**Product**
A compact 100 W AC servo motor with a built-in absolute encoder, for makers of small robots, feeders and packaging machines. They need a short motor that bolts straight to existing 60 mm servo mounts.

**Performance**
- 0.318 N·m at 3,000 rpm continuously; 0.955 N·m peak; 5,000 rpm top speed
- Works from our 200 V three-phase drive, which also brakes and protects the motor; no holding brake
- Shaft load: 78 N radially, 20 mm from the mounting face, with 49 N axially either way; 20,000 hours at 3,000 rpm
- 65,536 positions a turn, and a turn count that survives power-off on the drive's 3.6 V cell, and two hours unplugged

**Must fit**
- 60 mm square flange; four M5 bolts on a 70 mm circle; pilot 50 h7, 3 mm high
- Shaft 8 h6, 25 mm long; flat 0.5 mm deep and 15 mm long; M3 thread, 6 mm deep, in its end
- Pilot and mounting face true to the shaft within 0.04 mm

**Size and mass**
- At most 70 mm behind the mounting face
- Cable exit at most 12 mm above the flange, leads aside
- At most 0.8 kg with leads

**Surroundings**
- Full rating in still air at 40 °C, on an aluminium plate 250 × 250 × 6 mm
- IP55, except at the shaft opening

**Leads**
- Separate power and encoder leads, 300 mm long, with our drive's plugs
- Replaceable without opening the motor

**Business**
- 20,000 a year
- Middle-priced: cost matters, but not ahead of accuracy and life
- Our works has machining, grinding, presswork, winding, moulding and electronics lines. Suppliers cover castings, forgings, extrusions, powder metal, rubber, magnets, bearings, cables and coatings.

## Design

**What the numbers ask for**

0.318 N·m at 3,000 rpm (314 rad/s) is 100 W. The peak is three times the rated torque, so the magnetic circuit needs reserve and the winding needs a good way out for its heat. The radial load acts 20 mm in front of the face. That makes the front bearing the hardest-worked piece.

**Short and wide, or long and slim**

The flange already claims 60 mm, so I fill it with stator. At equal magnetic and electric loading, torque follows diameter squared times length. A 54 mm stator gives the torque with a 14 mm stack, but runs too hot, so I make the stack 19 mm. A 40 mm body with a 34 mm stator would need 19 × (54/34)² = 48 mm, which makes the motor 96 mm long against a limit of 70.

The lengths are 9.5 mm for the front bracket, 31 for the frame, 7 for the rear bracket and 19.5 for the encoder cover: 67 mm in all. The mounting bolts pass through reliefs of 5.75 mm radius. Tie screws and cover screws sit on a 60 mm circle, 15° to either side of each bolt.

**Housing in four pieces**

A single die-cast cup would save seams. With 3° of core draft, though, a 31 mm deep bore needs up to 1.6 mm a side machined away. I use an extruded 6063 tube instead, bored to 54 mm. The brackets and cover are die-cast A380, which suits their bosses and pockets at 20,000 a year. All four are painted before machining, so fits, threads and the earth pad come out bare without masking.

The bracket spigots in the frame are transition fits, because they set the shaft square to the flange. Shrinking the frame over the stack opens its front bore by about 0.04 mm, so the front spigot is 53.03 mm for a bore machined to 53.

**Stator that a needle can wind**

Twelve teeth and eight poles give short end turns. A two-piece core can be wound from outside, but bridges between its tooth tips leak flux. I stamp the core in one piece with 1.8 mm slot openings, which leave a 1.2 mm lane between the paper liners for a 1 mm needle. Thirty-eight sheets of 0.5 mm make the stack.

Each tooth carries 110 turns of 0.3 mm wire. Four coils in series make a phase of 4 × 1.6 = 6.4 Ω. At 0.89 A the wire carries 0.89/0.071 = 13 A/mm², and the three phases lose 3 × 0.89² × 6.4 = 15 W before the copper warms. Torque and voltage follow turns times stack length, here 110 × 19 = 2,090. A 14 mm stack would need 150 turns for the same, of 0.25 mm wire and 10.4 Ω a phase, and would lose 25 W. Air round the coils is a poor path for that heat, so filled epoxy joins winding and frame. Moulded PBT insulators cover the stack's ends; the rear one holds 24 pins under a ring board that joins the coils.

I estimate 0.36 N·m at 0.89 A and 1.04 N·m at 2.8 A, with at most 145 V needed for rated torque at 5,000 rpm. All three are to be tested.

**Rotor**

One neodymium ring, 26.7 mm across, is glued on a sintered steel core; eight separate magnets would mean more gluing and alignment. Twelve slots and eight poles cog 24 times a turn, so the poles are skewed by 360/24 = 15°. At 5,000 rpm the ring's hoop stress is under 0.4 MPa. The glass wrap therefore guards against chips more than against speed. The air gap is 0.4 mm.

**Bearings and shaft**

The bearing centres are 37 mm apart and the load hangs 23.5 mm in front of the first. The rear bearing carries 78 × 23.5/37 = 50 N and the front one 128 N. With 49 N axially and 21 N of preload, the front bearing's equivalent load is about 0.56 × 128 + 1.75 × 70 = 194 N.

A 608, with a capacity of about 3.3 kN, lasts (3,300/194)³ = 4,900 million turns, or 27,000 hours. A slimmer 688, at about 1.6 kN, would last about 3,100.

The front bearing locates the shaft. A collar and snap ring hold its inner ring, and a steel plate holds its outer ring. The rear bearing slides against a wave washer, so heat can lengthen the shaft. The C45 shaft sees 39 MPa in bending at the 7.6 mm relief behind the front journal. Even trebled by the relief's sharp corners, that is under half of the 250 MPa or so that C45 bears in rotating bending.

**Reading 65,536 positions**

A magnet and sensor chip on the shaft end would be shorter, but its error is commonly tenths of a degree and one count is 0.0055°. I choose a glass disc with 512 lines, each divided by 128. Its track has a 12 mm radius, so 0.002 mm of eccentricity already costs about two counts. The hub therefore seats on a ground 1:10 taper, and a stored table removes the remaining error.

The disc runs 0.5 mm from its grating. The hub reaches the board after 0.35 mm, before the glass can touch. Two magnetic latches and a counter follow the turns on the drive's cell. The counter, the controller that divides the lines, the voltage regulator, the line driver and the small parts round them aren't in the model yet; all must be added to the board. Unplugged, a 0.1 F capacitor falling 1.4 V at 10 µA lasts 14,000 s, nearly four hours.

**Leads that come off from outside**

Soldered leads would mean opening the motor to change one. Here both end in small plugs that drop through windows in the top of the housing. A moulded outlet, gasket, grommet and clamp then slide down over them. A crimped ring on each jacket catches under the outlet's deck and takes the pull. The earth wire goes to a bare pad on the frame, with slack so that it parts last. The cover has an O-ring, and a thread of sealant closes the three housing seams. The same sealant closes the retainer screws' holes and the tie screws' threads at the front, and the cover screws' holes at the back.

**Building and servicing**

1. The rotor, with both bearings on, goes into the front bracket, and the retainer is screwed up from the front. Sealant then goes round the screws' heads, no higher than the pilot.
2. The potted stator is lowered over it on a fixture, followed by wave washer, rear bracket and tie screws. Sealant then fills the 3 mm of open thread in front of each tie screw, just short of the mounting face.
3. The encoder, built and tested as a module, goes on whole.
4. Cover, plugs and outlet close the motor. Sealant goes round the cover screws' heads, in their notches. The angle zero and correction table are written on the test stand.

The outlet bridges frame, rear bracket and cover, so the leads must come off before the cover does.

**Check against the brief**

- **Torque and speed on 200 V:** to be tested; the estimates meet them, but the peak by only 9%, so the iron's saturation has to be worked out before release. The 3 A stator connector is close to the 2.8 A peak.
- **Shaft loads and life:** 27,000 hours of bearing fatigue life by calculation; grease life when hot is to be tested. A 49 N push exceeds the preload, so the shaft can then shift back by the front bearing's end play, about 0.1 mm.
- **Position reading:** 512 × 128 = 65,536 counts, once the controller is on the board; accuracy to be tested.
- **Turn count:** nearly four hours unplugged by calculation; to be tested hot. Coin capacitors are commonly rated for only about 1,000 hours at their top temperature, here 85 °C, so at about 80 °C this one is unlikely to last 20,000: a longer-lived kind must be chosen.
- **Mounting and shaft sizes:** met: flange 60 mm, four 5.5 mm holes on 70 mm, pilot 50 h7 × 3 mm; shaft 8 h6 × 25 mm, flat 0.5 × 15 mm, M3 thread 6 mm deep.
- **Trueness within 0.04 mm:** not yet assured on paper. At worst, seats 0.01 mm and spigots 0.015 mm off centre at both ends add up to 0.05 mm over 37 mm, or 0.08 mm across the face. The pilot, itself up to 0.01 mm off centre, can then run out by 0.05 mm. These limits must be tightened, and the trueness then tested.
- **Length:** met, 67 mm.
- **Cable exit:** met, 10.6 mm over the screw heads.
- **Mass:** met, about 0.71 kg: 0.67 for the pieces and 0.04 for the cable of both leads.
- **Rating at 40 °C:** to be tested, and the weakest point. The encoder board's lowest-rated parts are 85 °C grade. With a 14 mm stack I estimate 73 °C there at rated torque on a black plate and 85 °C on a bare one, or 90 °C at the full 0.89 A, so a bare plate would leave no margin. Those last 5 °C come from 25 − 19 = 6 W of copper loss, or 0.8 °C per watt. At rated torque, which takes 0.79 A, the 19 mm stack loses 3 × 0.79² × 6.4 = 12 W instead of 19. Allowing 1 W more for its longer iron, I estimate 85 − 6 × 0.8 = 80 °C on a bare plate, and 90 − 9 × 0.8 = 83 °C at the full 0.89 A. That margin is thin for an estimate: the 85 °C parts must give way to 105 °C ones, unless a closer heat calculation bears them out.
- **IP55:** to be tested. The retainer screws' holes open into the front recess and the tie screws' threads into the mounting face. Left open, both would rely on the machine's face, as the shaft opening does. Only the shaft opening is exempt, so sealant closes the holes round the retainer screws' heads and the open ends of the tie screws' threads; the engaged threads stay dry, as they carry the earth. The cover screws' holes pass outside the O-ring and lead on to the tie screws' holes and the frame's joints, so sealant goes round those heads too.
- **Leads:** met, except perhaps for the plugs; 300 mm long and replaceable from outside. Whether the plugs drawn are the drive's has to be asked of the buyer.
- **No holding brake:** met.
- **Volume:** met in the choice of processes; castings, extrusion, stampings and mouldings suit 20,000 a year.
- **Cost:** not costed; pieces and work have yet to be priced.

design.py (build123d, millimetres) builds the pieces and their assembly, and ends with product, the parts list, where each made piece names the folder of its shop programs. Its other words: bodies: what moves as one, the first standing still; joins: how the copies of a body hold; joints: a tree, each at 0 in the pose drawn; flexible: thin and springy; cables: drawn only; order: each copy with the way it comes from, and how far; show: about six seconds of the product at work; stands: false if it is held, hung or bolted down; mounted: what a wall, door or bench holds; in_place: wound, tied or threaded where it sits; carries: the load of its use; yearly: how many are made in a year; spec: the ratings, loads, sizes and flows of such a product; drives: what moves each axis; tools: tool points with their payload; tolerances: datums, sizes and fits that matter, by piece. Part 1 of 2:

FILE: design.py
"""Flat 100 W AC servo motor, 60 mm frame, with a 16-bit absolute encoder.

Round pieces lie about their own Z, which points to the rear of the motor, with Y up.
A station (_AT) is a distance behind the mounting face; angles are seen from the rear.
"""

from math import cos, hypot, radians, sin, sqrt, tan

from build123d import *


# ---- Housing
SIDE = 60
AXIS_HEIGHT = SIDE / 2
FRONT_L, FRAME_L, REAR_L, COVER_L = 9.5, 31, 7, 19.5
REAR_AT = FRONT_L + FRAME_L
COVER_AT = REAR_AT + REAR_L
RELIEF_R, EDGE_R = 5.75, 3  # corner reliefs give room for the mounting bolts
DRAFT, CORE_DRAFT = 1, 3  # die castings, outside and inside
CAST_R = 1
LEAD_IN = 0.3
SPIGOT_PLAY = 0.03  # under the cover
REGISTER_PLAY = 0.01  # of both brackets in the frame: a transition fit, which sets the shaft square to the flange

# ---- Threads: pitch, tap drill, clearance hole
M2_5, M3 = 2.5, 3
PITCH = {M2_5: 0.45, M3: 0.5}
TAP_DRILL = {M2_5: 2.05, M3: 2.5}
CLEARANCE = {M2_5: 2.9, M3: 3.4}
DRILL_POINT = 118

# ---- Screws
PAN_HEAD = {M2_5: (5, 2.1), M3: (5.6, 2.4)}  # ISO 7045
SMALL_PAN_HEAD = (4.5, 1.7)  # JIS B 1188, M2.5
TIE_HEAD_D, TIE_KEY = 5.5, 2.5  # ISO 4762, M3
OUTLET_WASHER, SPRING_WASHER, HUB_WASHER = (5.5, 0.5), (4.8, 0.6), (7, 0.5)  # captive; across and thick
TIE_L, RETAINER_SCREW_L, COVER_SCREW_L, BOARD_SCREW_L, OUTLET_SCREW_L, EARTH_SCREW_L, HUB_SCREW_L = 40, 10, 20, 14, 12, 4, 6

# ---- Front bracket
FLANGE_T, FLANGE_R = 6, 4
BOLT_PCD, BOLT_HOLE, BOLT_ANGLE = 70, 5.5, 45  # the usual 60 mm servo flange, for four M5 bolts
PILOT_D, PILOT_H = 50, 3  # h7
RECESS_D, RECESS_EDGE_R = 39, 0.5
HUB_D, HUB_H, HUB_R = 25, 2, 1.5
NOSE_D, SHAFT_HOLE = 16, 12.5
TIE_PCD, TIE_ANGLE = 60, 30
RETAINER_PCD, RETAINER_ANGLE = 31, 90
SEAM_W, SEAM_DEPTH = 0.6, 0.7  # groove along the seam to the frame
PRY_W, PRY_L, PRY_DEPTH = 6, 1.4, 1.5  # a notch in the middle of each side, to lever the bracket off
FRONT_WEB_T = 5.5
FRONT_SPIGOT_L, FRONT_ROOM_D = 2, 51
BEARING_BOSS_D, SCREW_BOSS_D = 26, 5.5
SEAL_RELIEF_D, SEAL_RELIEF = 19, 0.4  # the shoulder touches the outer ring only

# ---- Bearings: 608, 8 x 22 x 7, sealed, C3 clearance
BEARING_BORE, BEARING_D, BEARING_W = 8, 22, 7
BALL_TRACK_R, BALL_D = 7.5, 4
INNER_RING_D, SEAL_BORE, SEAL_D = 12.2, 12.4, 19
SEAT_D = 22.01  # H6
BEARING_NIP = 0.2  # the front bearing stands proud of its seat, so the retainer grips it
RETAINER_D, RETAINER_BORE, RETAINER_T = 37, 19, 2
SNAP_RING_D, SNAP_RING_T, SNAP_RING_GAP, SNAP_GROOVE_D = 9.8, 0.8, 1.5, 7.6  # the groove of DIN 471, which bears 1.9 kN; the ring has no lugs
REAR_BEARING_AT = 37
WAVE_D, WAVE_BORE, WAVE_T, WAVE_FITTED, WAVE_FREE = 21.6, 17.4, 0.25, 0.8, 1.6  # 21 N of preload once the bearings' end play is taken up

# ---- Stator frame
STATOR_SEAT_D, FRAME_FRONT_BORE = 54, 53  # JS6
FRONT_BORE_GROWTH = 0.04  # the front bore opens by this when the frame is shrunk over the stack
FRONT_SPIGOT_D, REAR_SPIGOT_D = FRAME_FRONT_BORE + FRONT_BORE_GROWTH - REGISTER_PLAY, STATOR_SEAT_D - REGISTER_PLAY
FRAME_VOID_D = 3.6
EDGE_BREAK = 0.3  # on the front end's outline, which the seam's groove lays open
KEY_D, KEYWAY_D, KEY_ANGLE = 2, 2.4, 255  # a half-round key on the sheets turns the stator's socket to the window
WINDOW_W, WINDOW_R, FRAME_WINDOW_L = 11.4, 1.6, 1.5  # way for the stator's plug
EARTH_X, EARTH_AT = -4.3, 36.4  # the earth screw, under the outlet's step
EARTH_ROOM = 3.7  # below the top: the resin stays 0.6 clear of the screw's tip
DOWEL_R, DOWEL_ANGLE, DOWEL_D, DOWEL_L, DOWEL_IN = 29.4, 199, 2, 8, 4  # spring pin that clocks the rear bracket and bonds it to the frame
DOWEL_WALL, DOWEL_SLIT, DOWEL_DRILL_L = 0.4, 0.3, 4.5

# ---- Rear bracket
REAR_SPIGOT_L = 1.5
REAR_ROOM_D, REAR_ROOM_DRAFT = 51, 5
REAR_FLOOR = 4
TAIL_HOLE = 10
COVER_SEAT_D, COVER_SPIGOT_L = 53, 2.5
ORING_BORE, ORING_CORD = 51, 1
GROOVE_D, GROOVE_W = 51.4, 1.5  # 20% squeeze
BASE_SEAT_D = 48.5
TIE_CBORE_D, TIE_CBORE_DEPTH = 6, 4.5
POST_PCD, POST_BOSS_H = 40, 2.5
PEG_R, PEG_ANGLE, PEG_HOLE, PEG_L = 19, 180, 2, 1.5  # clocks the encoder base

# ---- Encoder cover
COVER_SCREW_ANGLE = 60
NOTCH_DEPTH, NOTCH_R = 5, 3.7
COVER_EDGE_R = 0.8
COVER_ROOM_D, COVER_WALL, COVER_SEAT_L = 50.2, 3, 2.8
NOTCH_WALL = 2
LOBE_POCKET_D, LOBE_POCKET_DEPTH = 4.6, 13
PIN_DRAFT = 2
COVER_WINDOW_AT, COVER_WINDOW_L, COVER_WINDOW_DEPTH = 53.35, 4.5, 6  # way for the encoder board's plug, 0.8 behind the seat

# ---- Stator: 12 teeth with open slots, wound in layers by a needle 1 mm thick
TEETH = 12
SHEET_T, SHEETS = 0.5, 38
STACK_L = SHEETS * SHEET_T
STACK_AT = 13.3
STACK_MID, STACK_END = STACK_AT + STACK_L / 2, STACK_AT + STACK_L
YOKE_D = 54.09  # still tight when the frame is 90 K warmer
STATOR_BORE, TOOTH_W, SHOE_R, YOKE_R, SLOT_OPENING = 27.8, 4.2, 14.9, 23.5, 1.8
PUNCH_R = 0.25
STACKING_PCD, STACKING_HOLE, CAP_PEG_D, CAP_PEG_L = 51, 1.5, 1.4, 1.5  # for the stacking pins, then the insulators' pegs
LINER_T, LINER_OUT, LINER_GAP = 0.25, 0.8, 1.2  # paper in the slots: thickness, length beyond the stack, gap between its lips
CAP_D, CAP_T, CAP_WALL, CAP_EDGE_R = 52.6, 1.2, 0.9, 0.4  # the insulators on the stack's ends
INNER_CHEEK, OUTER_CHEEK = (5.8, 1.3), (10.4, 3.3)  # wide, and high above the tooth's cover
MOULD_DRAFT = 0.6
GATE_FLAT = 0.6  # sinks the gate's vestige into the rim of the insulators and the encoder base
COIL_WIRE, COIL_TURNS, COIL_OHMS = 0.3, 110, 1.6  # 0.352 over grade 2 enamel: 68% of the winding's 15.8 mm2
COIL_GAP = 1.6  # between neighbouring coils: the needle's lane, then resin between the phases
PIN_WALL, STANDOFF_W, STANDOFF_H = 2, 2.8, 0.6
PIN_SIDE, PIN_L, PIN_POINT, PIN_HOLE, PIN_DEPTH, PIN_PITCH = 0.64, 4.5, 0.2, 0.81, 2.6, 5  # the pin's corners bite into the hole
PIN_R = YOKE_R + PIN_WALL / 2
RING_AT, RING_D, RING_BORE, RING_T = 36.7, 52.2, 29.6, 0.8
PIN_FACE = RING_AT - STANDOFF_H
RING_PIN_HOLE, RING_LEG_HOLE = 1.3, 0.85  # 0.2 of room round each pin
RESIN_FRONT = ((17.2, 9.7), (22.5, 8.2), (25.1, 8.2), (25.25, 11.8))  # (r, station), clear of retainer and bracket, and with draft
RESIN_END = 38.8  # 0.8 over the pins' tips
STATOR_SOCKET, STATOR_PLUG, STATOR_PITCH = (9.9, 5.9, 4.9), (7.9, 7.8, 3.7), 2.5  # Molex Mini-SPOX, three ways
STATOR_LEG_Y, STATOR_LEG_OUT, STATOR_SOCKET_BACK = 17.3, 0.7, 1  # its legs stand 3 mm and more from the rear bracket
STATOR_LEG_D, STATOR_CHEEK = 0.7, (0.9, 2)  # a cheek stands on each side of the legs

# ---- Rotor: 8 poles
SHAFT_D, SHAFT_OUT = 8, 25  # h6
FLAT_DEPTH, FLAT_L, FLAT_ANGLE = 0.5, 15, 150
END_THREAD_L, END_DRILL_L = 6, 8  # at both ends
JOURNAL_D = 8.004  # k5
COLLAR_D, CORE_SEAT_D, CORE_LEAD_D = 11, 10.02, 9.8  # 0.02 tight, which the sintered core bears
UNDERCUT_W, UNDERCUT = 0.9, 0.2  # grinding reliefs
TAIL_AT, TAIL_END = 47, 54.5
TAPER_D, TAPER = 6.6, 1 / 10  # at the hub's mouth; ground with the journals, so the hub runs true within 0.003
TAPER_GRIP = 0.015  # the hub's screw, at 1 N m, draws it this tight
CORE_D, CORE_BORE, CORE_RIM_D, CORE_RIM_T = 21.5, 10, 23.5, 1.5  # the magnet stops on the rim
CORE_AT = STACK_AT - CORE_RIM_T
MAGNET_D, MAGNET_BORE = 26.7, 21.6  # one ring on 0.05 of glue
POLES, SKEW = 8, 15  # magnetised on the rotor, skewed by one period of the cogging
WRAP_D = 27  # leaves an air gap of 0.4

# ---- Encoder: a module that is built and tested on a master taper, and goes on and off the motor whole
HUB_AT, HUB_L, HUB_BODY_D = 48, 7.35, 11  # its end meets the board, and its rim the base, before the glass meets anything
HUB_RIM_D, HUB_RIM_T = 17, 0.8
DISC_D, DISC_BORE, DISC_T, DISC_AT = 30, 12, 1, 51.8
DISC_PLAY = 0.3  # room to centre the pattern on the hub's taper within 0.002, under a microscope, before the glue is cured
GLUE_PLAY = 0.04
TURN_MAGNET_D, TURN_MAGNET_BORE, TURN_MAGNET_T, TURN_MAGNET_AT = 14, 10, 1.5, 53.3
BASE_PLAY, BASE_T, BASE_BORE, POST_D = 0.1, 1.5, 12, 5.4
BASE_COLLAR_D, BASE_COLLAR_H = 14.6, 3.1
PILLAR_PCD, PILLAR_ANGLE, PILLAR_D, BOARD_PEG_HOLE = 42, 30, 3.2, 2  # two pegs locate the board and its read head
TRACK_R, TRACK_ANGLE = 12, 300  # where the light passes the disc
LED_BODY, LED_LENS_D, LED_LENS, LED_SEAT = (4.4, 4.4, 1.5), 3.6, 1.2, 1
LED_LEAD_D, LED_PITCH, LED_PAD_R, LED_PAD_HOLE = 0.5, 2.54, 20, 0.85
CUP_W, CUP_H, LEAD_SLOT = 6.6, 2.4, 3.2
GUIDE, GUIDE_GAP = (2.4, 5.2), 1  # holds the LED's leads under their holes, to this far from the board
BOARD_D, BOARD_T, BOARD_AT, BOARD_HOLE = 47, 1.2, 55.7, 2.7  # leaves 0.5 between disc and grating
BOARD_BORE = 8  # for the hub's screw
ARRAY = (7, 6, 1.6)
GRATING = (5, 5, 0.8)
TURN_SENSOR, TURN_SENSOR_R, TURN_SENSOR_ANGLES = (2.4, 2.9, 1.1), 9.2, (45, 135)  # SOT-23
BACKUP_D, BACKUP_H, BACKUP_PLACE = 11.5, 5.5, (-13, 5)  # 1.6 under the cover
BACKUP_PIN, BACKUP_PITCH, BACKUP_PAD_HOLE = (0.8, 0.2, 2), 10, 1.1
SOCKET, SOCKET_PLUG, SOCKET_PITCH = (10.75, 4.1, 4.25), (8.75, 5.7, 2.9), 1.25  # JST GH, six ways
SOCKET_Y, SOCKET_BACK = 20, 1  # under the cover's window
LATCH_L, LATCH_W, LATCH_H = 1.6, 1.4, 0.4

# ---- Cable outlet; its pieces stand on the motor's top, with Y to the rear and the origin on the power lead
POWER_AT, ENCODER_AT = 43, 52
POWER_D, ENCODER_D = 7, 6
LEAD_PITCH = ENCODER_AT - POWER_AT
OUTLET_H, OUTLET_END = 5, 58
STEP_BLOCK, POWER_BLOCK, ENCODER_BLOCK = (20, 31, 0.8), (24, 38.5, 1.5), (27, 48.5, 1.5)  # width, front station, corner radius
CLAMP_H, CLAMP_SEAT, CLAMP_INSET = 5, 3, 1
CLAMP_NOSE_R = 5.9
CLAMP_HOLE, CLAMP_NOTCH_W = 7.6, 5.9
POWER_SCREW, ENCODER_SCREW = (9.5, POWER_AT), (10, 52.5)  # from the middle, station
OUTLET_PEG = (9.5, 56.3)  # from the middle, station; two locate the outlet on the cover
TOP_THREAD_L, TOP_DRILL_L = 4.2, 4.9  # blind, so that no water passes the gasket by
PLASTIC_DRAFT, PLASTIC_R = 1, 0.4
GROMMET_D, GROMMET_NECK, GROMMET_H = (8.4, 8), 4, 4  # round each lead, and between them
GLAND_W, GLAND_END, GLAND_H = 9.8, 56.6, 3.4  # the grommet is squeezed by 15% and fills 83% of this pocket
GROMMET_GRIP = 1.2  # its holes are this much smaller than the jackets, and stay tight when the squeeze spreads them
CRIMP_L, CRIMP_WALL, CRIMP_EAR = 1.5, 0.3, 1.3  # a ring on each jacket bears under the deck when the lead is pulled
GASKET_FRONT, GASKET_END, GASKET_SHOULDER = 32, 57, (38.5, 40)  # stations
GASKET_WIDE, GASKET_W, GASKET_CORNER = 17.6, 14.4, 2.5  # round the earth lug, and between the screws
GASKET_RIM, GASKET_T, GASKET_R, GASKET_SEAT = 1.3, 1.8, 0.5, 1.1  # 22% squeeze
PAD_DEPTH, PAD_R = 0.3, 2  # the gasket's seat is milled level in frame, rear bracket and cover, each located by its spigot
RUBBER_PLAY = 0.1
DECK_T = 1.4
OUTLET_POCKET = (9.7, 47.8, 2.4, 3.6, 0.8)  # x, station, width, length, corner radius

# ---- Leads, 300 long, coiled above the motor
LOOP_CENTRE, LOOP_TURN, LOOP_LEAN = (23.5, 40.5, 88), 40, 25
POWER_BIGHT = ((23, -2), (19, -15.5), (4, -24), (-9.5, -20), (-19, -9.5), (-22, 4))
ENCODER_BIGHT = ((23, 4), (22, -7), (16.5, -15), (5, -19), (-5, -17), (-14.5, -10), (-19.5, 4))
LOOP_PITCH, LOOP_SHOULDER, LOOP_CROWN = 7, 25, 46
POWER_PLUG_OUT, ENCODER_PLUG_OUT, STRIPPED_L = 45, 32, 22
CORE_WIRE_D, SIGNAL_WIRE_D = 1.1, 0.8  # 0.34 and 0.14 mm2
PHASE_CORES = ((-1.5, -1.1), (0, -1.5), (1.5, -1.1))  # where U, V and W leave the jacket
EARTH_WAY = (((-2, 32.1, 43.9), (0, -1, 0)), ((2.1, 28.3, 43.6), (1, 0, -0.25)), ((5, 30.7, 38.9), (-0.3, 0.2, -0.9)))  # points and headings of the earth core's loop
SIGNAL_PITCH, SIGNAL_ROWS = 0.85, (1.2, 0.6)  # the six cores leave the jacket in two staggered rows
POWER_PLUG, POWER_PLUG_PITCH = (27, 8, 14), 6.35  # Universal MATE-N-LOK, four ways
SILO_D, SILO_BORE, SILO_L = 5.4, 3.6, 13
PLUG_LATCH = ((0, 10), (2, 10), (2, 2), (3, 2), (3, 18), (4, 18), (2, 22), (2, 12), (0, 12))  # out from the plug's side, along it
ENCODER_PLUG, BOOT_L = (18, 11, 28), 8
SHELL, SHELL_ROOM, SHELL_L, SHELL_KEY = (11, 6), (7, 3), 7, 1.8
LUG_D, LUG_T, LUG_L, LUG_HOLE, LUG_BARREL_D, LUG_BARREL_L = 5.5, 0.8, 6.5, 3.2, 2.2, 3.2
LUG_WIRE_H = LUG_BARREL_D / 2 + 0.2
LOCK_WASHER = (6, 3.2, 0.4)  # DIN 6798 A

MOTOR = Plane((0, 0, AXIS_HEIGHT), x_dir=(-1, 0, 0), z_dir=(0, 1, 0)).location
TOP = Location((0, POWER_AT, SIDE))
LOOP = Rot(0, 0, LOOP_TURN) * Rot(90 - LOOP_LEAN, 0, 0)
LOOP.position = LOOP_CENTRE
FLIP = Rot(180, 0, 0)
UP = (Align.CENTER, Align.CENTER, Align.MIN)
DOWN = (Align.CENTER, Align.CENTER, Align.MAX)


def slope(angle):
    return tan(radians(angle))


def polar(r, angle):
    return r * cos(radians(angle)), r * sin(radians(angle))


def circle_of(pcd, count, start):
    return [polar(pcd / 2, start + k * 360 / count) for k in range(count)]


def on_axis(station, angle=0, xy=(0, 0)):
    return MOTOR * Pos(*xy, station) * Rot(0, 0, angle)


BOLTS = circle_of(BOLT_PCD, 4, BOLT_ANGLE)
TIES = circle_of(TIE_PCD, 4, TIE_ANGLE)
COVER_SCREWS = circle_of(TIE_PCD, 4, COVER_SCREW_ANGLE)
RETAINER_SCREWS = circle_of(RETAINER_PCD, 3, RETAINER_ANGLE)
POSTS = circle_of(POST_PCD, 3, 0)
PEG = polar(PEG_R, PEG_ANGLE)
DOWEL = polar(DOWEL_R, DOWEL_ANGLE)
PILLARS = circle_of(PILLAR_PCD, 2, PILLAR_ANGLE)
TRACK = polar(TRACK_R, TRACK_ANGLE)
TOOTH_ANGLES = [k * 360 / TEETH for k in range(TEETH)]
SLOT_ANGLE = 180 / TEETH
STACKING_HOLES = circle_of(STACKING_PCD, 3, 90)
KEY = polar(STATOR_SEAT_D / 2, KEY_ANGLE)
COIL_PINS = [tuple(Vector(PIN_R, side * PIN_PITCH / 2).rotate(Axis.Z, a))[:2] for a in TOOTH_ANGLES for side in (-1, 1)]
PIN_FEET = [Pos(*xy, PIN_FACE - PIN_DEPTH) * Rot(0, 0, TOOTH_ANGLES[k // 2]) for k, xy in enumerate(COIL_PINS)]
PHASE_PADS = [(k * STATOR_PITCH, STATOR_LEG_Y) for k in (-1, 0, 1)]  # U, V, W follow anticlockwise, seen from the load
LED_PADS = [tuple(Vector(LED_PAD_R, side * LED_PITCH / 2).rotate(Axis.Z, TRACK_ANGLE))[:2] for side in (-1, 1)]
BACKUP_PADS = [(BACKUP_PLACE[0], BACKUP_PLACE[1] + side * BACKUP_PITCH / 2) for side in (1, -1)]  # plus, minus
OUTLET_SCREWS = [(side * x, at - POWER_AT) for x, at in (POWER_SCREW, ENCODER_SCREW) for side in (-1, 1)]
LEADS = ((0, POWER_D), (LEAD_PITCH, ENCODER_D))
UNDER_DECK = OUTLET_H - DECK_T


def taper_d(station):
    return TAPER_D - (station - HUB_AT) * TAPER


def hub_bore(depth):
    return taper_d(HUB_AT + depth) - TAPER_GRIP


def half_pitch(x, gap=0.0):
    """How far from a tooth's centre line, at x along it, a gap in the middle of the slot begins."""
    return x * slope(SLOT_ANGLE) - gap / 2 / cos(radians(SLOT_ANGLE))


def section(*corners):
    """Half section for a revolve about Z, from corners (r, z) or (r, z, fillet radius)."""
    with BuildSketch() as sketch:
        Polygon(*[c[:2] for c in corners], align=None)
        for r, z, *radius in corners:
            if radius:
                fillet(sketch.vertices().sort_by_distance((r, z, 0))[0], radius[0])
    return Plane.XZ * sketch.sketch


def blind_thread(d, thread_l, drill_l):
    """Half section of a blind tapped hole that runs from z = 0 toward +Z."""
    r = TAP_DRILL[d] / 2
    return section((0, 0), (d / 2, 0), (d / 2, thread_l), (r, thread_l), (r, drill_l), (0, drill_l + r / slope(DRILL_POINT / 2)))


def top_plane(z):
    """On the body's top face, looking in."""
    return Plane((0, SIDE / 2, z), x_dir=(1, 0, 0), z_dir=(0, -1, 0))


def blind_hole(d, depth):
    """A drilled hole that runs from z = 0 toward +Z."""
    with BuildPart() as part:
        revolve(section((0, 0), (d / 2, 0), (d / 2, depth), (0, depth + d / 2 / slope(DRILL_POINT / 2))), Axis.Z)
    return part.part


def top_thread():
    """The blind tapped hole of an outlet screw."""
    with BuildPart() as part:
        revolve(blind_thread(M2_5, TOP_THREAD_L, TOP_DRILL_L), Axis.Z)
    return part.part


def top_pocket(width, start, end, radius, depth):
    """What a cutter takes from the body's top, between two heights on a piece's Z."""
    with BuildPart() as part:
        with BuildSketch(top_plane((start + end) / 2)):
            RectangleRounded(width, end - start, radius)
        extrude(amount=depth)
    return part.part


def body_outline(inset=0.0):
    """The square of the body, its corners relieved round the bolts."""
    reach = BOLTS[0][0] - RELIEF_R + SIDE / 2
    with BuildSketch() as sketch:
        Rectangle(SIDE - 2 * inset, SIDE - 2 * inset)
        with GridLocations(2 * reach, 2 * reach, 2, 2):
            RectangleRounded(SIDE + 2 * inset, SIDE + 2 * inset, RELIEF_R + inset, mode=Mode.SUBTRACT)
        fillet([v for v in sketch.vertices() if max(abs(v.X), abs(v.Y)) > SIDE / 2 - inset - 0.01], EDGE_R - inset)
    return sketch.sketch


def front_neck(end):
    """The front bracket behind its flange, with the seam's groove and the four pry notches."""
    with BuildPart() as part:
        extrude(body_outline(), amount=FRONT_L - SEAM_W, taper=DRAFT)
        extrude(Pos(0, 0, FRONT_L - SEAM_W) * body_outline(SEAM_DEPTH), amount=end - FRONT_L + SEAM_W, taper=DRAFT)
        with BuildSketch(Plane.XY.offset(FRONT_L - PRY_L)):
            with PolarLocations(SIDE / 2, 4):
                RectangleRounded(2 * PRY_DEPTH, PRY_W, CAST_R)
        extrude(amount=2 * PRY_L, taper=-CORE_DRAFT, mode=Mode.SUBTRACT)
    return part.part


def rear_room():
    """Half section of the hollow in the rear bracket."""
    mouth = REAR_ROOM_D / 2
    return section((0, -REAR_SPIGOT_L), (mouth, -REAR_SPIGOT_L), (mouth - (REAR_FLOOR + REAR_SPIGOT_L) * slope(REAR_ROOM_DRAFT), REAR_FLOOR, CAST_R), (0, REAR_FLOOR))


def slab(width, start, radius, end=OUTLET_END):
    """Rounded rectangle on the motor's top, between two stations."""
    with BuildSketch() as sketch:
        with Locations((0, (start + end) / 2 - POWER_AT)):
            RectangleRounded(width, end - start, radius)
    return sketch.sketch


def gasket_outline(inset=0.0):
    """Wide round the earth lug, narrow between the screws."""
    half = [(GASKET_WIDE / 2, GASKET_FRONT), (GASKET_WIDE / 2, GASKET_SHOULDER[0]), (GASKET_W / 2, GASKET_SHOULDER[1]), (GASKET_W / 2, GASKET_END)]
    with BuildSketch() as sketch:
        Polygon(*[(x, at - POWER_AT) for x, at in half], *[(-x, at - POWER_AT) for x, at in reversed(half)], align=None)
        if inset:
            offset(amount=-inset, kind=Kind.INTERSECTION)
        rows = sketch.vertices().group_by(Axis.Y)
        fillet(rows[0] + rows[1] + rows[3], GASKET_CORNER - inset)
        fillet([sketch.vertices().sort_by_distance(tuple(corner))[0] for corner in rows[2]], GASKET_R + inset)
    return sketch.sketch


# ---------------------------------------------------------------- housing


def make_front_bracket():
    """Die-cast flange with the pilot and the locating bearing's seat; z = 0 is the mounting face."""
    spigot_r, spigot_end = FRONT_SPIGOT_D / 2, FRONT_L + FRONT_SPIGOT_L
    boss_end, lean, neck = BEARING_W - BEARING_NIP, slope(CORE_DRAFT), front_neck(FRONT_L)
    with BuildPart() as part:
        with BuildSketch():
            RectangleRounded(SIDE, SIDE, FLANGE_R)
        extrude(amount=FLANGE_T, taper=DRAFT)
        add(neck)
        # pilot and spigot
        revolve(section((0, -PILOT_H), (PILOT_D / 2 - LEAD_IN, -PILOT_H), (PILOT_D / 2, LEAD_IN - PILOT_H), (PILOT_D / 2, 0), (0, 0)), Axis.Z)
        revolve(section((0, FRONT_L), (spigot_r, FRONT_L), (spigot_r, spigot_end - LEAD_IN), (spigot_r - LEAD_IN, spigot_end), (0, spigot_end)), Axis.Z)
        # front recess round the hub and its nose
        revolve(section((PILOT_D / 2, -PILOT_H - 1), (PILOT_D / 2, -PILOT_H), (RECESS_D / 2 + PILOT_H * lean, -PILOT_H, RECESS_EDGE_R), (RECESS_D / 2, 0, LEAD_IN), (HUB_D / 2, 0, LEAD_IN),
                        (HUB_D / 2 - HUB_H * lean, -HUB_H, HUB_R), (NOSE_D / 2 + LEAD_IN, -HUB_H), (NOSE_D / 2, -PILOT_H), (NOSE_D / 2, -PILOT_H - 1)), Axis.Z, mode=Mode.SUBTRACT)
        # room for the coil ends, round the bearing boss
        revolve(section((0, boss_end), (BEARING_BOSS_D / 2, boss_end), (BEARING_BOSS_D / 2 + (boss_end - FRONT_WEB_T) * lean, FRONT_WEB_T, CAST_R),
                        (FRONT_ROOM_D / 2 - (spigot_end - FRONT_WEB_T) * lean, FRONT_WEB_T, CAST_R), (FRONT_ROOM_D / 2, spigot_end), (0, spigot_end)), Axis.Z, mode=Mode.SUBTRACT)
        with BuildSketch(Plane.XY.offset(boss_end)):
            with Locations(*RETAINER_SCREWS):
                Circle(SCREW_BOSS_D / 2)
        extrude(amount=FRONT_WEB_T - boss_end, taper=-CORE_DRAFT)
        # bearing seat and shaft hole
        revolve(section((0, -PILOT_H), (SHAFT_HOLE / 2, -PILOT_H), (SHAFT_HOLE / 2, -SEAL_RELIEF), (SEAL_RELIEF_D / 2, -SEAL_RELIEF), (SEAL_RELIEF_D / 2, 0), (SEAT_D / 2, 0),
                        (SEAT_D / 2, boss_end - LEAD_IN), (SEAT_D / 2 + LEAD_IN, boss_end), (0, boss_end)), Axis.Z, mode=Mode.SUBTRACT)
        with Locations(*[Pos(x, y) * FLIP for x, y in BOLTS]):
            CounterSinkHole(BOLT_HOLE / 2, BOLT_HOLE / 2 + LEAD_IN, FLANGE_T, 90)
        with Locations(*TIES):
            Hole(M3 / 2)
        with Locations(*RETAINER_SCREWS):
            Hole(CLEARANCE[M2_5] / 2)
    return part.part


def make_frame():
    """Extruded tube, bored for the stator, which stops on a shoulder."""
    shoulder, front_r, seat_r = STACK_AT - FRONT_L, FRAME_FRONT_BORE / 2, STATOR_SEAT_D / 2
    pad = top_pocket(GASKET_WIDE + 2 * RUBBER_PLAY, GASKET_FRONT - RUBBER_PLAY - FRONT_L, FRAME_L + PAD_R, PAD_R, PAD_DEPTH)
    window = top_pocket(WINDOW_W, FRAME_L - FRAME_WINDOW_L, FRAME_L + 2 * WINDOW_R, WINDOW_R, SIDE / 4)
    dowel_hole = blind_hole(DOWEL_D, DOWEL_DRILL_L)
    with BuildPart() as part:
        with BuildSketch():
            add(body_outline())
            with Locations(*TIES):
                Circle(FRAME_VOID_D / 2, mode=Mode.SUBTRACT)
            with Locations(KEY):
                Circle(KEYWAY_D / 2, mode=Mode.SUBTRACT)
        extrude(amount=FRAME_L)
        chamfer(part.faces().sort_by(Axis.Z)[0].outer_wire().edges(), EDGE_BREAK)
        revolve(section((0, 0), (front_r + LEAD_IN, 0), (front_r, LEAD_IN), (front_r, shoulder), (seat_r, shoulder),
                        (seat_r, FRAME_L - LEAD_IN), (seat_r + LEAD_IN, FRAME_L), (0, FRAME_L)), Axis.Z, mode=Mode.SUBTRACT)
        # the gasket's seat, which is also the earth lug's bare pad; the window; the earth screw's thread
        add([pad, window], mode=Mode.SUBTRACT)
        with Locations(top_plane(EARTH_AT - FRONT_L).location * Pos(EARTH_X, 0)):
            Cylinder(M3 / 2, SIDE / 4, align=UP, mode=Mode.SUBTRACT)
        with Locations(Pos(*DOWEL, FRAME_L) * FLIP):
            add(dowel_hole, mode=Mode.SUBTRACT)
    return part.part


def make_rear_bracket():
    """Die-cast wall between motor and encoder, with the sliding bearing's seat; z = 0 meets the frame."""
    front_r, back_r, back_end = REAR_SPIGOT_D / 2, (COVER_SEAT_D - SPIGOT_PLAY) / 2, REAR_L + COVER_SPIGOT_L
    boss_end, lean = REAR_BEARING_AT - REAR_AT, slope(CORE_DRAFT)
    seat_floor, thread = boss_end + BEARING_W + WAVE_FITTED, top_thread()
    pad = top_pocket(GASKET_W + 2 * RUBBER_PLAY, -PAD_R, REAR_L + PAD_R, PAD_R, PAD_DEPTH)
    with BuildPart() as part:
        extrude(body_outline(), amount=REAR_L, taper=DRAFT)
        # spigot for the frame; spigot for the cover, with the O-ring's groove
        revolve(section((0, -REAR_SPIGOT_L), (front_r - LEAD_IN, -REAR_SPIGOT_L), (front_r, LEAD_IN - REAR_SPIGOT_L), (front_r, 0), (0, 0)), Axis.Z)
        revolve(section((BASE_SEAT_D / 2, REAR_L), (GROOVE_D / 2, REAR_L), (GROOVE_D / 2, REAR_L + GROOVE_W), (back_r, REAR_L + GROOVE_W), (back_r, back_end - LEAD_IN),
                        (back_r - LEAD_IN, back_end), (BASE_SEAT_D / 2 + LEAD_IN, back_end), (BASE_SEAT_D / 2, back_end - LEAD_IN)), Axis.Z)
        # room for the stator's socket, open to the top
        revolve(rear_room(), Axis.Z, mode=Mode.SUBTRACT)
        with BuildSketch(Plane.XY.offset(REAR_FLOOR)):
            with Locations((0, SIDE / 2)):
                Rectangle(WINDOW_W, SIDE / 4)
        extrude(amount=-REAR_FLOOR - REAR_SPIGOT_L, taper=-CORE_DRAFT, mode=Mode.SUBTRACT)
        # bosses for the bearing and the encoder screws
        revolve(section((0, boss_end), (BEARING_BOSS_D / 2, boss_end), (BEARING_BOSS_D / 2 + (REAR_FLOOR - boss_end) * lean, REAR_FLOOR, CAST_R),
                        (BEARING_BOSS_D / 2 + 2, REAR_FLOOR), (BEARING_BOSS_D / 2 + 2, REAR_L), (0, REAR_L)), Axis.Z)
        with BuildSketch(Plane.XY.offset(REAR_FLOOR - POST_BOSS_H)):
            with Locations(*POSTS):
                Circle(SCREW_BOSS_D / 2)
        extrude(amount=POST_BOSS_H, taper=-CORE_DRAFT)
        revolve(section((0, boss_end), (SEAT_D / 2 + LEAD_IN, boss_end), (SEAT_D / 2, boss_end + LEAD_IN), (SEAT_D / 2, seat_floor),
                        (TAIL_HOLE / 2, seat_floor), (TAIL_HOLE / 2, REAR_L), (0, REAR_L)), Axis.Z, mode=Mode.SUBTRACT)
        with Locations(Plane.XY.offset(REAR_L)):
            with Locations(*TIES):
                CounterBoreHole(CLEARANCE[M3] / 2, TIE_CBORE_D / 2, TIE_CBORE_DEPTH)
            with Locations(*COVER_SCREWS, *POSTS):
                Hole(M2_5 / 2)
            with Locations(DOWEL):
                Hole(DOWEL_D / 2)
            with Locations(PEG):
                Hole(PEG_HOLE / 2)
        # the gasket's seat, threads for the outlet
        add(pad, mode=Mode.SUBTRACT)
        with Locations(top_plane(POWER_SCREW[1] - REAR_AT)):
            with GridLocations(2 * POWER_SCREW[0], 0, 2, 1):
                add(thread, mode=Mode.SUBTRACT)
    return part.part


def make_cover():
    """Die-cast cup over the encoder; z = 0 is its mouth."""
    ledge, ceiling, seat_r = COVER_L - NOTCH_DEPTH, COVER_L - COVER_WALL, COVER_SEAT_D / 2
    (x, y), thread, peg_hole = COVER_SCREWS[0], top_thread(), blind_hole(PEG_HOLE, PEG_L + LEAD_IN)
    pad = top_pocket(GASKET_W + 2 * RUBBER_PLAY, -PAD_R, GASKET_END + RUBBER_PLAY - COVER_AT, PAD_R, PAD_DEPTH)
    window = top_pocket(WINDOW_W, *(COVER_WINDOW_AT + side * COVER_WINDOW_L / 2 - COVER_AT for side in (-1, 1)), WINDOW_R, COVER_WINDOW_DEPTH)
    with BuildPart() as room:
        revolve(section((0, 0), (COVER_ROOM_D / 2, 0), (COVER_ROOM_D / 2 - ceiling * slope(PIN_DRAFT), ceiling, CAST_R), (0, ceiling)), Axis.Z)
        with BuildSketch(Plane.XY.offset(ledge - NOTCH_WALL)):
            with Locations(*COVER_SCREWS):
                Circle(NOTCH_R + NOTCH_WALL)
        extrude(amount=NOTCH_DEPTH, taper=-CORE_DRAFT, mode=Mode.SUBTRACT)
    with BuildPart() as part:
        extrude(body_outline(), amount=COVER_L, taper=DRAFT)
        fillet(part.edges().group_by(Axis.Z)[-1], COVER_EDGE_R)
        # notches that sink the screw heads
        with BuildSketch(Plane.XY.offset(ledge)):
            with PolarLocations(0, 4):
                with Locations((x + NOTCH_R, y + NOTCH_R)):
                    RectangleRounded(4 * NOTCH_R, 4 * NOTCH_R, NOTCH_R)
        extrude(amount=NOTCH_DEPTH, taper=-PIN_DRAFT, mode=Mode.SUBTRACT)
        add(room.part, mode=Mode.SUBTRACT)
        revolve(section((0, 0), (seat_r + LEAD_IN, 0), (seat_r, LEAD_IN), (seat_r, COVER_SEAT_L), (0, COVER_SEAT_L)), Axis.Z, mode=Mode.SUBTRACT)
        # cored screw holes, and pockets that thin the other four lobes
        with BuildSketch(Plane.XY.offset(ledge)):
            with Locations(*COVER_SCREWS):
                Circle(CLEARANCE[M2_5] / 2)
        extrude(amount=-ledge, taper=-PIN_DRAFT, mode=Mode.SUBTRACT)
        with BuildSketch():
            with Locations(*TIES):
                Circle(LOBE_POCKET_D / 2)
        extrude(amount=LOBE_POCKET_DEPTH, taper=PIN_DRAFT, mode=Mode.SUBTRACT)
        # the gasket's seat, the window, threads and peg holes for the outlet
        add([pad, window], mode=Mode.SUBTRACT)
        for (across, at), hole in ((ENCODER_SCREW, thread), (OUTLET_PEG, peg_hole)):
            with Locations(top_plane(at - COVER_AT)):
                with GridLocations(2 * across, 0, 2, 1):
                    add(hole, mode=Mode.SUBTRACT)
    return part.part


def make_retainer():
    with BuildPart() as part:
        with BuildSketch():
            Circle(RETAINER_D / 2)
            Circle(RETAINER_BORE / 2, mode=Mode.SUBTRACT)
            with Locations(*RETAINER_SCREWS):
                Circle(M2_5 / 2, mode=Mode.SUBTRACT)
        extrude(amount=RETAINER_T)
    return part.part


# ---------------------------------------------------------------- stator


def slot_corners(inset=0.0):
    """One side of a slot that lies along +X: from the opening along the shoe, the tooth and the yoke to the middle."""
    shoe, yoke, flank = SHOE_R + inset, YOKE_R - inset, TOOTH_W / 2 + inset
    corners = [(shoe, half_pitch(shoe, SLOT_OPENING)), (shoe, flank), (yoke, flank), (yoke, half_pitch(yoke))]
    return [tuple(Vector(corner).rotate(Axis.Z, -SLOT_ANGLE))[:2] for corner in corners]


def slot_outline(inset=0.0):
    """A slot along +X with its opening into the bore; with an inset, the room inside its liner."""
    side = [(STATOR_BORE / 2 - 1, -SLOT_OPENING / 2), *slot_corners(inset)]
    with BuildSketch() as sketch:
        Polygon(*side, *[(x, -y) for x, y in side[-2::-1]], align=None)
        if not inset:
            fillet(sketch.vertices().filter_by(lambda v: abs(v.Y) > SLOT_OPENING), PUNCH_R)
    return sketch.sketch


def toothed_ring(d):
    """Yoke and twelve teeth with shoes."""
    slot = slot_outline()
    with BuildSketch() as sketch:
        Circle(d / 2)
        Circle(STATOR_BORE / 2, mode=Mode.SUBTRACT)
        with PolarLocations(0, TEETH, SLOT_ANGLE):
            add(slot, mode=Mode.SUBTRACT)
    return sketch.sketch


def make_stator_sheet():
    with BuildPart() as part:
        with BuildSketch():
            add(toothed_ring(YOKE_D))
            with Locations(KEY):
                Circle(KEY_D / 2)
            with Locations(*STACKING_HOLES):
                Circle(STACKING_HOLE / 2, mode=Mode.SUBTRACT)
        extrude(amount=SHEET_T)
    return part.part


def make_liner():
    """Paper folded into a slot along +X; its lips reach past the tips of the shoes."""
    lip_r = (SHOE_R + LINER_T) / cos(radians(SLOT_ANGLE))
    side = [(SHOE_R / cos(radians(SLOT_ANGLE)), 0), *slot_corners()[1:]]
    room = [(lip_r, 0), *slot_corners(LINER_T)[1:]]
    with BuildPart() as part:
        with BuildSketch() as paper:
            Polygon(*side, *[(x, -y) for x, y in side[-2:0:-1]], align=None)
            fillet(paper.vertices().filter_by(lambda v: abs(v.Y) > SLOT_OPENING), PUNCH_R)
            Polygon(*room, *[(x, -y) for x, y in room[-2:0:-1]], align=None, mode=Mode.SUBTRACT)
            Rectangle(2 * lip_r, LINER_GAP, mode=Mode.SUBTRACT)
        extrude(amount=STACK_L / 2 + LINER_OUT, both=True)
    return part.part


def insulator(wall, wall_h):
    """Covers one end of the stack, on z = 0, with a cheek at each end of each coil, three pegs and a flat for the gate."""
    plate = toothed_ring(CAP_D)
    with BuildPart() as part:
        extrude(plate, amount=CAP_T)
        split(bisect_by=Plane.YZ.offset(CAP_D / 2 - GATE_FLAT), keep=Keep.BOTTOM)
        # the wire runs over round edges
        with BuildSketch(Plane.YZ.offset(SHOE_R + PUNCH_R), mode=Mode.PRIVATE) as corners:
            Rectangle(TOOTH_W + PUNCH_R, 2 * CAP_T + PUNCH_R)
            RectangleRounded(TOOTH_W, 2 * CAP_T, CAP_EDGE_R, mode=Mode.SUBTRACT)
        rounding = extrude(corners.sketch, amount=YOKE_R - SHOE_R - 2 * PUNCH_R, mode=Mode.PRIVATE)
        with PolarLocations(0, TEETH):
            add(rounding, mode=Mode.SUBTRACT)
        with BuildSketch(Plane.XY.offset(CAP_T)):
            with PolarLocations(SHOE_R - CAP_WALL / 2, TEETH):
                Rectangle(CAP_WALL, INNER_CHEEK[0])
        extrude(amount=INNER_CHEEK[1])
        with BuildSketch(Plane.XY.offset(CAP_T)):
            with PolarLocations(YOKE_R + wall / 2, TEETH):
                Rectangle(wall, OUTER_CHEEK[0])
        extrude(amount=wall_h, taper=MOULD_DRAFT)
        with Locations(*STACKING_HOLES):
            Cylinder(CAP_PEG_D / 2, CAP_PEG_L, align=DOWN)
        chamfer(part.edges().group_by(Axis.Z)[0], LEAD_IN)
    return part.part


def make_front_insulator():
    return insulator(CAP_WALL, OUTER_CHEEK[1])


def make_rear_insulator():
    """Its outer cheeks hold all 24 pins and carry the connection board."""
    face = PIN_FACE - STACK_END
    cap = insulator(PIN_WALL, face - CAP_T)
    with BuildPart() as part:
        add(cap)
        with Locations((0, 0, face)):
            with PolarLocations(PIN_R, TEETH):
                Box(PIN_WALL - CAP_EDGE_R / 2, STANDOFF_W, STANDOFF_H, align=UP)
            with Locations(*COIL_PINS):
                Cylinder(PIN_HOLE / 2, PIN_DEPTH, align=DOWN, mode=Mode.SUBTRACT)
    return part.part


COIL_CORE = (TOOTH_W + 2 * LINER_T, STACK_L + 2 * CAP_T)


def winding():
    """The room that a coil takes round the tooth on +X: deeper toward the yoke, where the slot is wider."""
    with BuildPart() as part:
        for x in (SHOE_R + LINER_T, YOKE_R - LINER_T):
            build = half_pitch(x, COIL_GAP) - COIL_CORE[0] / 2
            with BuildSketch(Plane.YZ.offset(x)):
                RectangleRounded(COIL_CORE[0] + 2 * build, COIL_CORE[1] + 2 * build, CAP_EDGE_R + build)
        loft()
    return part.part


def make_coil():
    """Each end of the wire is wrapped round a pin."""
    turns = winding()
    with BuildPart() as part:
        add(turns)
        with BuildSketch(Plane.YZ):
            RectangleRounded(*COIL_CORE, CAP_EDGE_R)
        extrude(amount=YOKE_R, mode=Mode.SUBTRACT)
        with BuildSketch(Plane.XY.offset(PIN_FACE - STACK_MID)):
            with Locations(*COIL_PINS[:2]):
                RectangleRounded(PIN_SIDE + 2 * COIL_WIRE, PIN_SIDE + 2 * COIL_WIRE, COIL_WIRE)
                Rectangle(PIN_WALL / 2 + LINER_T + COIL_WIRE / 2, COIL_WIRE, align=(Align.MAX, Align.CENTER))
                Rectangle(PIN_SIDE, PIN_SIDE, mode=Mode.SUBTRACT)
        extrude(amount=COIL_WIRE)
    return part.part


def make_potting():
    """Resin round the winding, the pins and the board; about the motor's origin. It is poured under vacuum with the front end down, in the frame,
    which stands on a drafted base with a straight mandrel of the stator's bore; a plug keeps the earth screw's thread open."""
    bore, seat, neck = STATOR_BORE / 2, STATOR_SEAT_D / 2, FRAME_FRONT_BORE / 2
    front, rear, turns, socket = STACK_AT - CAP_T, STACK_END + CAP_T, winding(), make_stator_socket()
    rings = ((bore, seat, STACK_AT, STACK_END), (bore, CAP_D / 2, front, rear), (bore, hypot(SHOE_R, INNER_CHEEK[0] / 2), front - INNER_CHEEK[1], rear + INNER_CHEEK[1]),
             (YOKE_R, hypot(YOKE_R + CAP_WALL, OUTER_CHEEK[0] / 2), front - OUTER_CHEEK[1], front), (YOKE_R - LINER_T - COIL_WIRE, RING_D / 2, rear, RING_AT),
             (RING_BORE / 2, RING_D / 2, RING_AT, RING_AT + RING_T))
    with BuildPart() as part:
        revolve(section((bore, RESIN_FRONT[0][1]), *RESIN_FRONT, (neck, RESIN_FRONT[-1][1]), (neck, STACK_AT), (seat, STACK_AT), (seat, RESIN_END), (bore, RESIN_END)), Axis.Z)
        for inner, outer, start, end in rings:
            revolve(section((inner, start), (outer, start), (outer, end), (inner, end)), Axis.Z, mode=Mode.SUBTRACT)
        # the lanes between the coils, and on between the liners' lips
        with BuildSketch(Plane.XY.offset(front)):
            with PolarLocations(YOKE_R, TEETH, SLOT_ANGLE):
                Rectangle(YOKE_R - bore, LINER_GAP, align=(Align.MAX, Align.CENTER))
                Rectangle(YOKE_R - SHOE_R - CAP_WALL, COIL_GAP, align=(Align.MAX, Align.CENTER))
        extrude(amount=rear - front)
        with Locations((0, 0, STACK_MID)):
            with PolarLocations(0, TEETH):
                add(turns, mode=Mode.SUBTRACT)
        with Locations(*PIN_FEET):
            Box(PIN_SIDE, PIN_SIDE, PIN_L, align=UP, mode=Mode.SUBTRACT)
        add(STATOR_SOCKET_SEAT * socket, mode=Mode.SUBTRACT)
        with Locations(top_plane(EARTH_AT).location * Pos(EARTH_X, 0)):
            Cylinder(M3 / 2, EARTH_ROOM, align=UP, mode=Mode.SUBTRACT)
    return part.part


def make_coil_pin():
    with BuildPart() as part:
        Box(PIN_SIDE, PIN_SIDE, PIN_L, align=UP)
        chamfer(part.edges().filter_by(Plane.XY), PIN_POINT)
    return part.part


def make_connection_board():
    """Ring that joins the coils in three phases and a star point."""
    with BuildPart() as part:
        with BuildSketch():
            Circle(RING_D / 2)
            Circle(RING_BORE / 2, mode=Mode.SUBTRACT)
            with Locations(*COIL_PINS):
                Circle(RING_PIN_HOLE / 2, mode=Mode.SUBTRACT)
            with Locations(*PHASE_PADS):
                Circle(RING_LEG_HOLE / 2, mode=Mode.SUBTRACT)
        extrude(amount=RING_T)
    return part.part


STATOR_SOCKET_SEAT = Pos(0, STATOR_LEG_Y + STATOR_LEG_OUT + STATOR_SOCKET[1] / 2, RESIN_END)


def make_stator_socket():
    """Soldered proud of the board, so that its legs are potted and its mouth is not."""
    back, high = -STATOR_SOCKET[1] / 2, STATOR_SOCKET[2] / 2
    body = make_socket(STATOR_SOCKET, STATOR_PLUG, STATOR_SOCKET_BACK)
    with BuildPart() as part:
        add(body)
        with GridLocations(STATOR_PITCH, 0, 3, 1):
            with Locations((0, back - STATOR_LEG_OUT, high)):
                Cylinder(STATOR_LEG_D / 2, RESIN_END - RING_AT + high + LEAD_IN, align=DOWN)
                Box(PIN_SIDE, STATOR_LEG_OUT, PIN_SIDE, align=(Align.CENTER, Align.MIN, Align.MAX))
        with Locations((0, back)):
            with GridLocations(STATOR_SOCKET[0] - STATOR_CHEEK[0], 0, 2, 1):
                Box(*STATOR_CHEEK, high, align=(Align.CENTER, Align.MAX, Align.MIN))
    return part.part


# ---------------------------------------------------------------- rotor


def make_shaft():
    """z = 0 lies in the mounting face; the flat looks along +X."""
    out, journal, collar, seat, lead, root, end = (d / 2 for d in (SHAFT_D, JOURNAL_D, COLLAR_D, CORE_SEAT_D, CORE_LEAD_D, taper_d(TAIL_AT), taper_d(TAIL_END - LEAD_IN)))
    with BuildPart() as part:
        revolve(section((0, -SHAFT_OUT), (out - LEAD_IN, -SHAFT_OUT), (out, LEAD_IN - SHAFT_OUT), (out, -SNAP_RING_T), (journal, -SNAP_RING_T), (journal, BEARING_W),
                        (collar, BEARING_W), (collar, CORE_AT), (seat, CORE_AT), (seat, STACK_END), (lead, STACK_END + 1), (lead, REAR_BEARING_AT),
                        (journal, REAR_BEARING_AT), (journal, TAIL_AT - LEAD_IN), (journal - LEAD_IN, TAIL_AT), (root, TAIL_AT),
                        (end, TAIL_END - LEAD_IN), (end - LEAD_IN, TAIL_END), (0, TAIL_END)), Axis.Z)
        # the snap ring's groove, and the grinding reliefs
        reliefs = ((journal, BEARING_W - UNDERCUT_W), (seat, CORE_AT), (journal, REAR_BEARING_AT), (TAPER_D / 2, TAIL_AT))
        for r, z in ((SNAP_GROOVE_D / 2, -SNAP_RING_T), *((r - UNDERCUT, z) for r, z in reliefs)):
            revolve(section((r, z), (COLLAR_D, z), (COLLAR_D, z + UNDERCUT_W), (r, z + UNDERCUT_W)), Axis.Z, mode=Mode.SUBTRACT)
        with Locations((out - FLAT_DEPTH, 0, -SHAFT_OUT)):
            Box(SHAFT_D, SHAFT_D, FLAT_L, align=(Align.MIN, Align.CENTER, Align.MIN), mode=Mode.SUBTRACT)
        for place in (Pos(0, 0, -SHAFT_OUT), Pos(0, 0, TAIL_END) * FLIP):
            revolve(place * blind_thread(M3, END_THREAD_L, END_DRILL_L), Axis.Z, mode=Mode.SUBTRACT)
    return part.part


def make_rotor_core():
    """z = 0 is the shoulder for the magnet."""
    bore, seat, rim = CORE_BORE / 2, CORE_D / 2, CORE_RIM_D / 2
    with BuildPart() as part:
        revolve(section((bore + LEAD_IN, -CORE_RIM_T), (rim, -CORE_RIM_T), (rim, 0), (seat, 0), (seat, STACK_L), (bore + LEAD_IN, STACK_L),
                        (bore, STACK_L - LEAD_IN), (bore, LEAD_IN - CORE_RIM_T)), Axis.Z)
    return part.part

def make_magnet():
    with BuildPart() as part:
        add(make_ring(MAGNET_D, MAGNET_BORE, STACK_L))
        chamfer(part.edges().filter_by(GeomType.CIRCLE).group_by(SortBy.RADIUS)[0], LEAD_IN)
    return part.part


def make_ring(d, bore, height):
    """Plain ring: the rotor's wrap, the code disc, the turn magnet."""
    with BuildPart() as part:
        with BuildSketch():
            Circle(d / 2)
            Circle(bore / 2, mode=Mode.SUBTRACT)
        extrude(amount=height)
    return part.part


def make_slit_ring(d, bore, height, slit):
    """The snap ring, the spring pin."""
    with BuildPart() as part:
        with BuildSketch():
            Circle(d / 2)
            Circle(bore / 2, mode=Mode.SUBTRACT)
            Rectangle(d, slit, align=(Align.MIN, Align.CENTER), mode=Mode.SUBTRACT)
        extrude(amount=height)
    return part.part


def make_inner_ring():
    with BuildPart() as part:
        add(make_ring(INNER_RING_D, BEARING_BORE, BEARING_W))
        chamfer(part.edges().filter_by(GeomType.CIRCLE).group_by(SortBy.RADIUS)[0], LEAD_IN)
        with Locations((0, 0, BEARING_W / 2)):
            Torus(BALL_TRACK_R, BALL_D / 2 + 0.01, mode=Mode.SUBTRACT)
    return part.part


def make_outer_ring():
    """With the balls and both seals."""
    r, seal, lip = BEARING_D / 2, SEAL_D / 2, SEAL_BORE / 2
    with BuildPart() as part:
        revolve(section((lip, LEAD_IN), (seal, LEAD_IN), (seal, 0), (r - LEAD_IN, 0), (r, LEAD_IN), (r, BEARING_W - LEAD_IN), (r - LEAD_IN, BEARING_W),
                        (seal, BEARING_W), (seal, BEARING_W - LEAD_IN), (lip, BEARING_W - LEAD_IN)), Axis.Z)
        with Locations((0, 0, BEARING_W / 2)):
            Torus(BALL_TRACK_R, BALL_D / 2)
    return part.part


def make_wave_washer():
    """Three waves about z = 0, at their free height."""
    rise = (WAVE_FREE - WAVE_T) / 2
    with BuildPart() as part:
        for start in (0, 180):
            for angle in range(start, start + 181, 10):
                place = Plane((*polar((WAVE_D + WAVE_BORE) / 4, angle), rise * sin(radians(3 * angle))), x_dir=(*polar(1, angle), 0), z_dir=(*polar(1, angle - 90), 0))
                with BuildSketch(place):
                    Rectangle((WAVE_D - WAVE_BORE) / 2, WAVE_T)
            loft()
    return part.part


# ---------------------------------------------------------------- encoder


def make_encoder_hub():
    """Carries the disc and the turn magnet, and centres itself on the shaft's taper; z = 0 is its mouth."""
    body, rim, pilot, nose = HUB_BODY_D / 2, HUB_RIM_D / 2, (DISC_BORE - DISC_PLAY) / 2, (TURN_MAGNET_BORE - GLUE_PLAY) / 2
    face, step, mouth, end = DISC_AT - HUB_AT, TURN_MAGNET_AT - HUB_AT, hub_bore(LEAD_IN) / 2, hub_bore(HUB_L) / 2
    with BuildPart() as part:
        revolve(section((mouth + LEAD_IN, 0), (body - LEAD_IN, 0), (body, LEAD_IN), (body, face - HUB_RIM_T), (rim, face - HUB_RIM_T), (rim, face), (pilot, face),
                        (pilot, step - LEAD_IN), (pilot - LEAD_IN, step), (nose, step), (nose, HUB_L - LEAD_IN), (nose - LEAD_IN, HUB_L), (end, HUB_L), (mouth, LEAD_IN)), Axis.Z)
    return part.part


def make_encoder_base():
    """Moulded plate with the board's posts and pegs, the LED's cup and lead guide, and a flat for the gate; z = 0 lies on the rear bracket."""
    rim, post_h, lead_back = (BASE_SEAT_D - BASE_PLAY) / 2, BOARD_AT - COVER_AT, LED_PAD_R + LED_LEAD_D / 2 + BASE_PLAY / 2
    guide = polar(lead_back + BASE_PLAY, TRACK_ANGLE)
    with BuildPart() as part:
        Cylinder(rim, BASE_T, align=UP)
        split(bisect_by=Plane.YZ.offset(rim - GATE_FLAT), keep=Keep.BOTTOM)
        for places, d, height in ((POSTS, POST_D, post_h), (PILLARS, PILLAR_D, post_h), ([(0, 0)], BASE_COLLAR_D, BASE_COLLAR_H)):
            with BuildSketch(Plane.XY.offset(height)):
                with Locations(*places):
                    Circle(d / 2)
            extrude(amount=BASE_T - height, taper=-MOULD_DRAFT)
        Hole(BASE_BORE / 2)
        with Locations(PEG):
            Cylinder((PEG_HOLE - BASE_PLAY) / 2, PEG_L, align=DOWN)
        with Locations(*[(x, y, post_h) for x, y in PILLARS]):
            Cylinder((BOARD_PEG_HOLE - GLUE_PLAY) / 2, BOARD_T + LEAD_IN, align=UP)
        chamfer(part.edges().group_by(Axis.Z)[0] + part.edges().group_by(Axis.Z)[-1], LEAD_IN)
        with BuildSketch(Plane.XY.offset(post_h)):
            with Locations(*POSTS):
                Circle(CLEARANCE[M2_5] / 2)
        extrude(amount=-post_h, taper=-MOULD_DRAFT, mode=Mode.SUBTRACT)
        # the LED's cup, the guide for its leads, and the slot through both
        for place, size, height in ((TRACK, (CUP_W, CUP_W), CUP_H), (guide, GUIDE, post_h - GUIDE_GAP)):
            with BuildSketch(Plane.XY.offset(height)):
                with Locations(place):
                    RectangleRounded(*size, PLASTIC_R, rotation=TRACK_ANGLE)
            extrude(amount=BASE_T - height, taper=-MOULD_DRAFT)
        with BuildSketch(Plane.XY.offset(LED_SEAT)):
            with Locations(TRACK):
                Rectangle(LED_BODY[0] + BASE_PLAY, LED_BODY[1] + BASE_PLAY, rotation=TRACK_ANGLE)
        extrude(amount=CUP_H, taper=-MOULD_DRAFT, mode=Mode.SUBTRACT)
        with BuildSketch(Plane.XY.offset(BASE_T)):
            with Locations(polar((TRACK_R + lead_back) / 2, TRACK_ANGLE)):
                Rectangle(lead_back - TRACK_R, LEAD_SLOT, rotation=TRACK_ANGLE)
        extrude(amount=post_h, taper=-MOULD_DRAFT, mode=Mode.SUBTRACT)
    return part.part


def make_led():
    """Side-looking, with a collimating lens; its leads are bent up once, to the board."""
    level, reach, rise = LED_BODY[2] / 2, LED_PAD_R - TRACK_R, BOARD_AT + BOARD_T + 0.8 - COVER_AT - LED_SEAT
    with BuildPart() as part:
        Box(*LED_BODY, align=UP)
        Cylinder(LED_LENS_D / 2, LED_BODY[2] + LED_LENS, align=UP)
        fillet(part.edges().group_by(Axis.Z)[-1], 0.9 * LED_LENS)
        for side in (-1, 1):
            y = side * LED_PITCH / 2
            with BuildLine() as lead:
                FilletPolyline((0, y, level), (reach, y, level), (reach, y, rise), radius=0.6)
            with BuildSketch(Plane.YZ):
                with Locations((y, level)):
                    Circle(LED_LEAD_D / 2)
            sweep(path=lead.wire())
    return part.part


def make_encoder_board():
    with BuildPart() as part:
        with BuildSketch():
            Circle(BOARD_D / 2)
            for places, d in (([(0, 0)], BOARD_BORE), (POSTS, BOARD_HOLE), (PILLARS, BOARD_PEG_HOLE), (LED_PADS, LED_PAD_HOLE), (BACKUP_PADS, BACKUP_PAD_HOLE)):
                with Locations(*places):
                    Circle(d / 2, mode=Mode.SUBTRACT)
        extrude(amount=BOARD_T)
    return part.part


def make_backup_capacitor():
    """A coin that lies flat, with two pins through the board."""
    with BuildPart() as part:
        Cylinder(BACKUP_D / 2, BACKUP_H, align=UP)
        fillet(part.edges().group_by(Axis.Z)[-1], PLASTIC_R)
        with GridLocations(0, BACKUP_PITCH, 1, 2):
            Box(*BACKUP_PIN, align=DOWN)
    return part.part


def make_chip(size):
    """A package or glass that hangs from z = 0."""
    with BuildPart() as part:
        Box(*size, align=DOWN)
    return part.part


def make_socket(size, plug, back):
    """Side-entry socket, open toward +Y, with a key slot in its roof and a window for each latch."""
    width, depth, height = size
    with BuildPart() as part:
        Box(*size, align=UP)
        with Locations((0, back, height / 2)):
            Box(plug[0] + 0.1, depth, plug[2] + 0.1, mode=Mode.SUBTRACT)
        with Locations((0, back, height)):
            Box(width / 4 + 0.1, depth, height / 2, mode=Mode.SUBTRACT)
        with Locations((0, back - depth / 2, height / 2)):
            Box(width, LATCH_L + 0.05, LATCH_W + 0.1, align=(Align.CENTER, Align.MIN, Align.CENTER), mode=Mode.SUBTRACT)
    return part.part
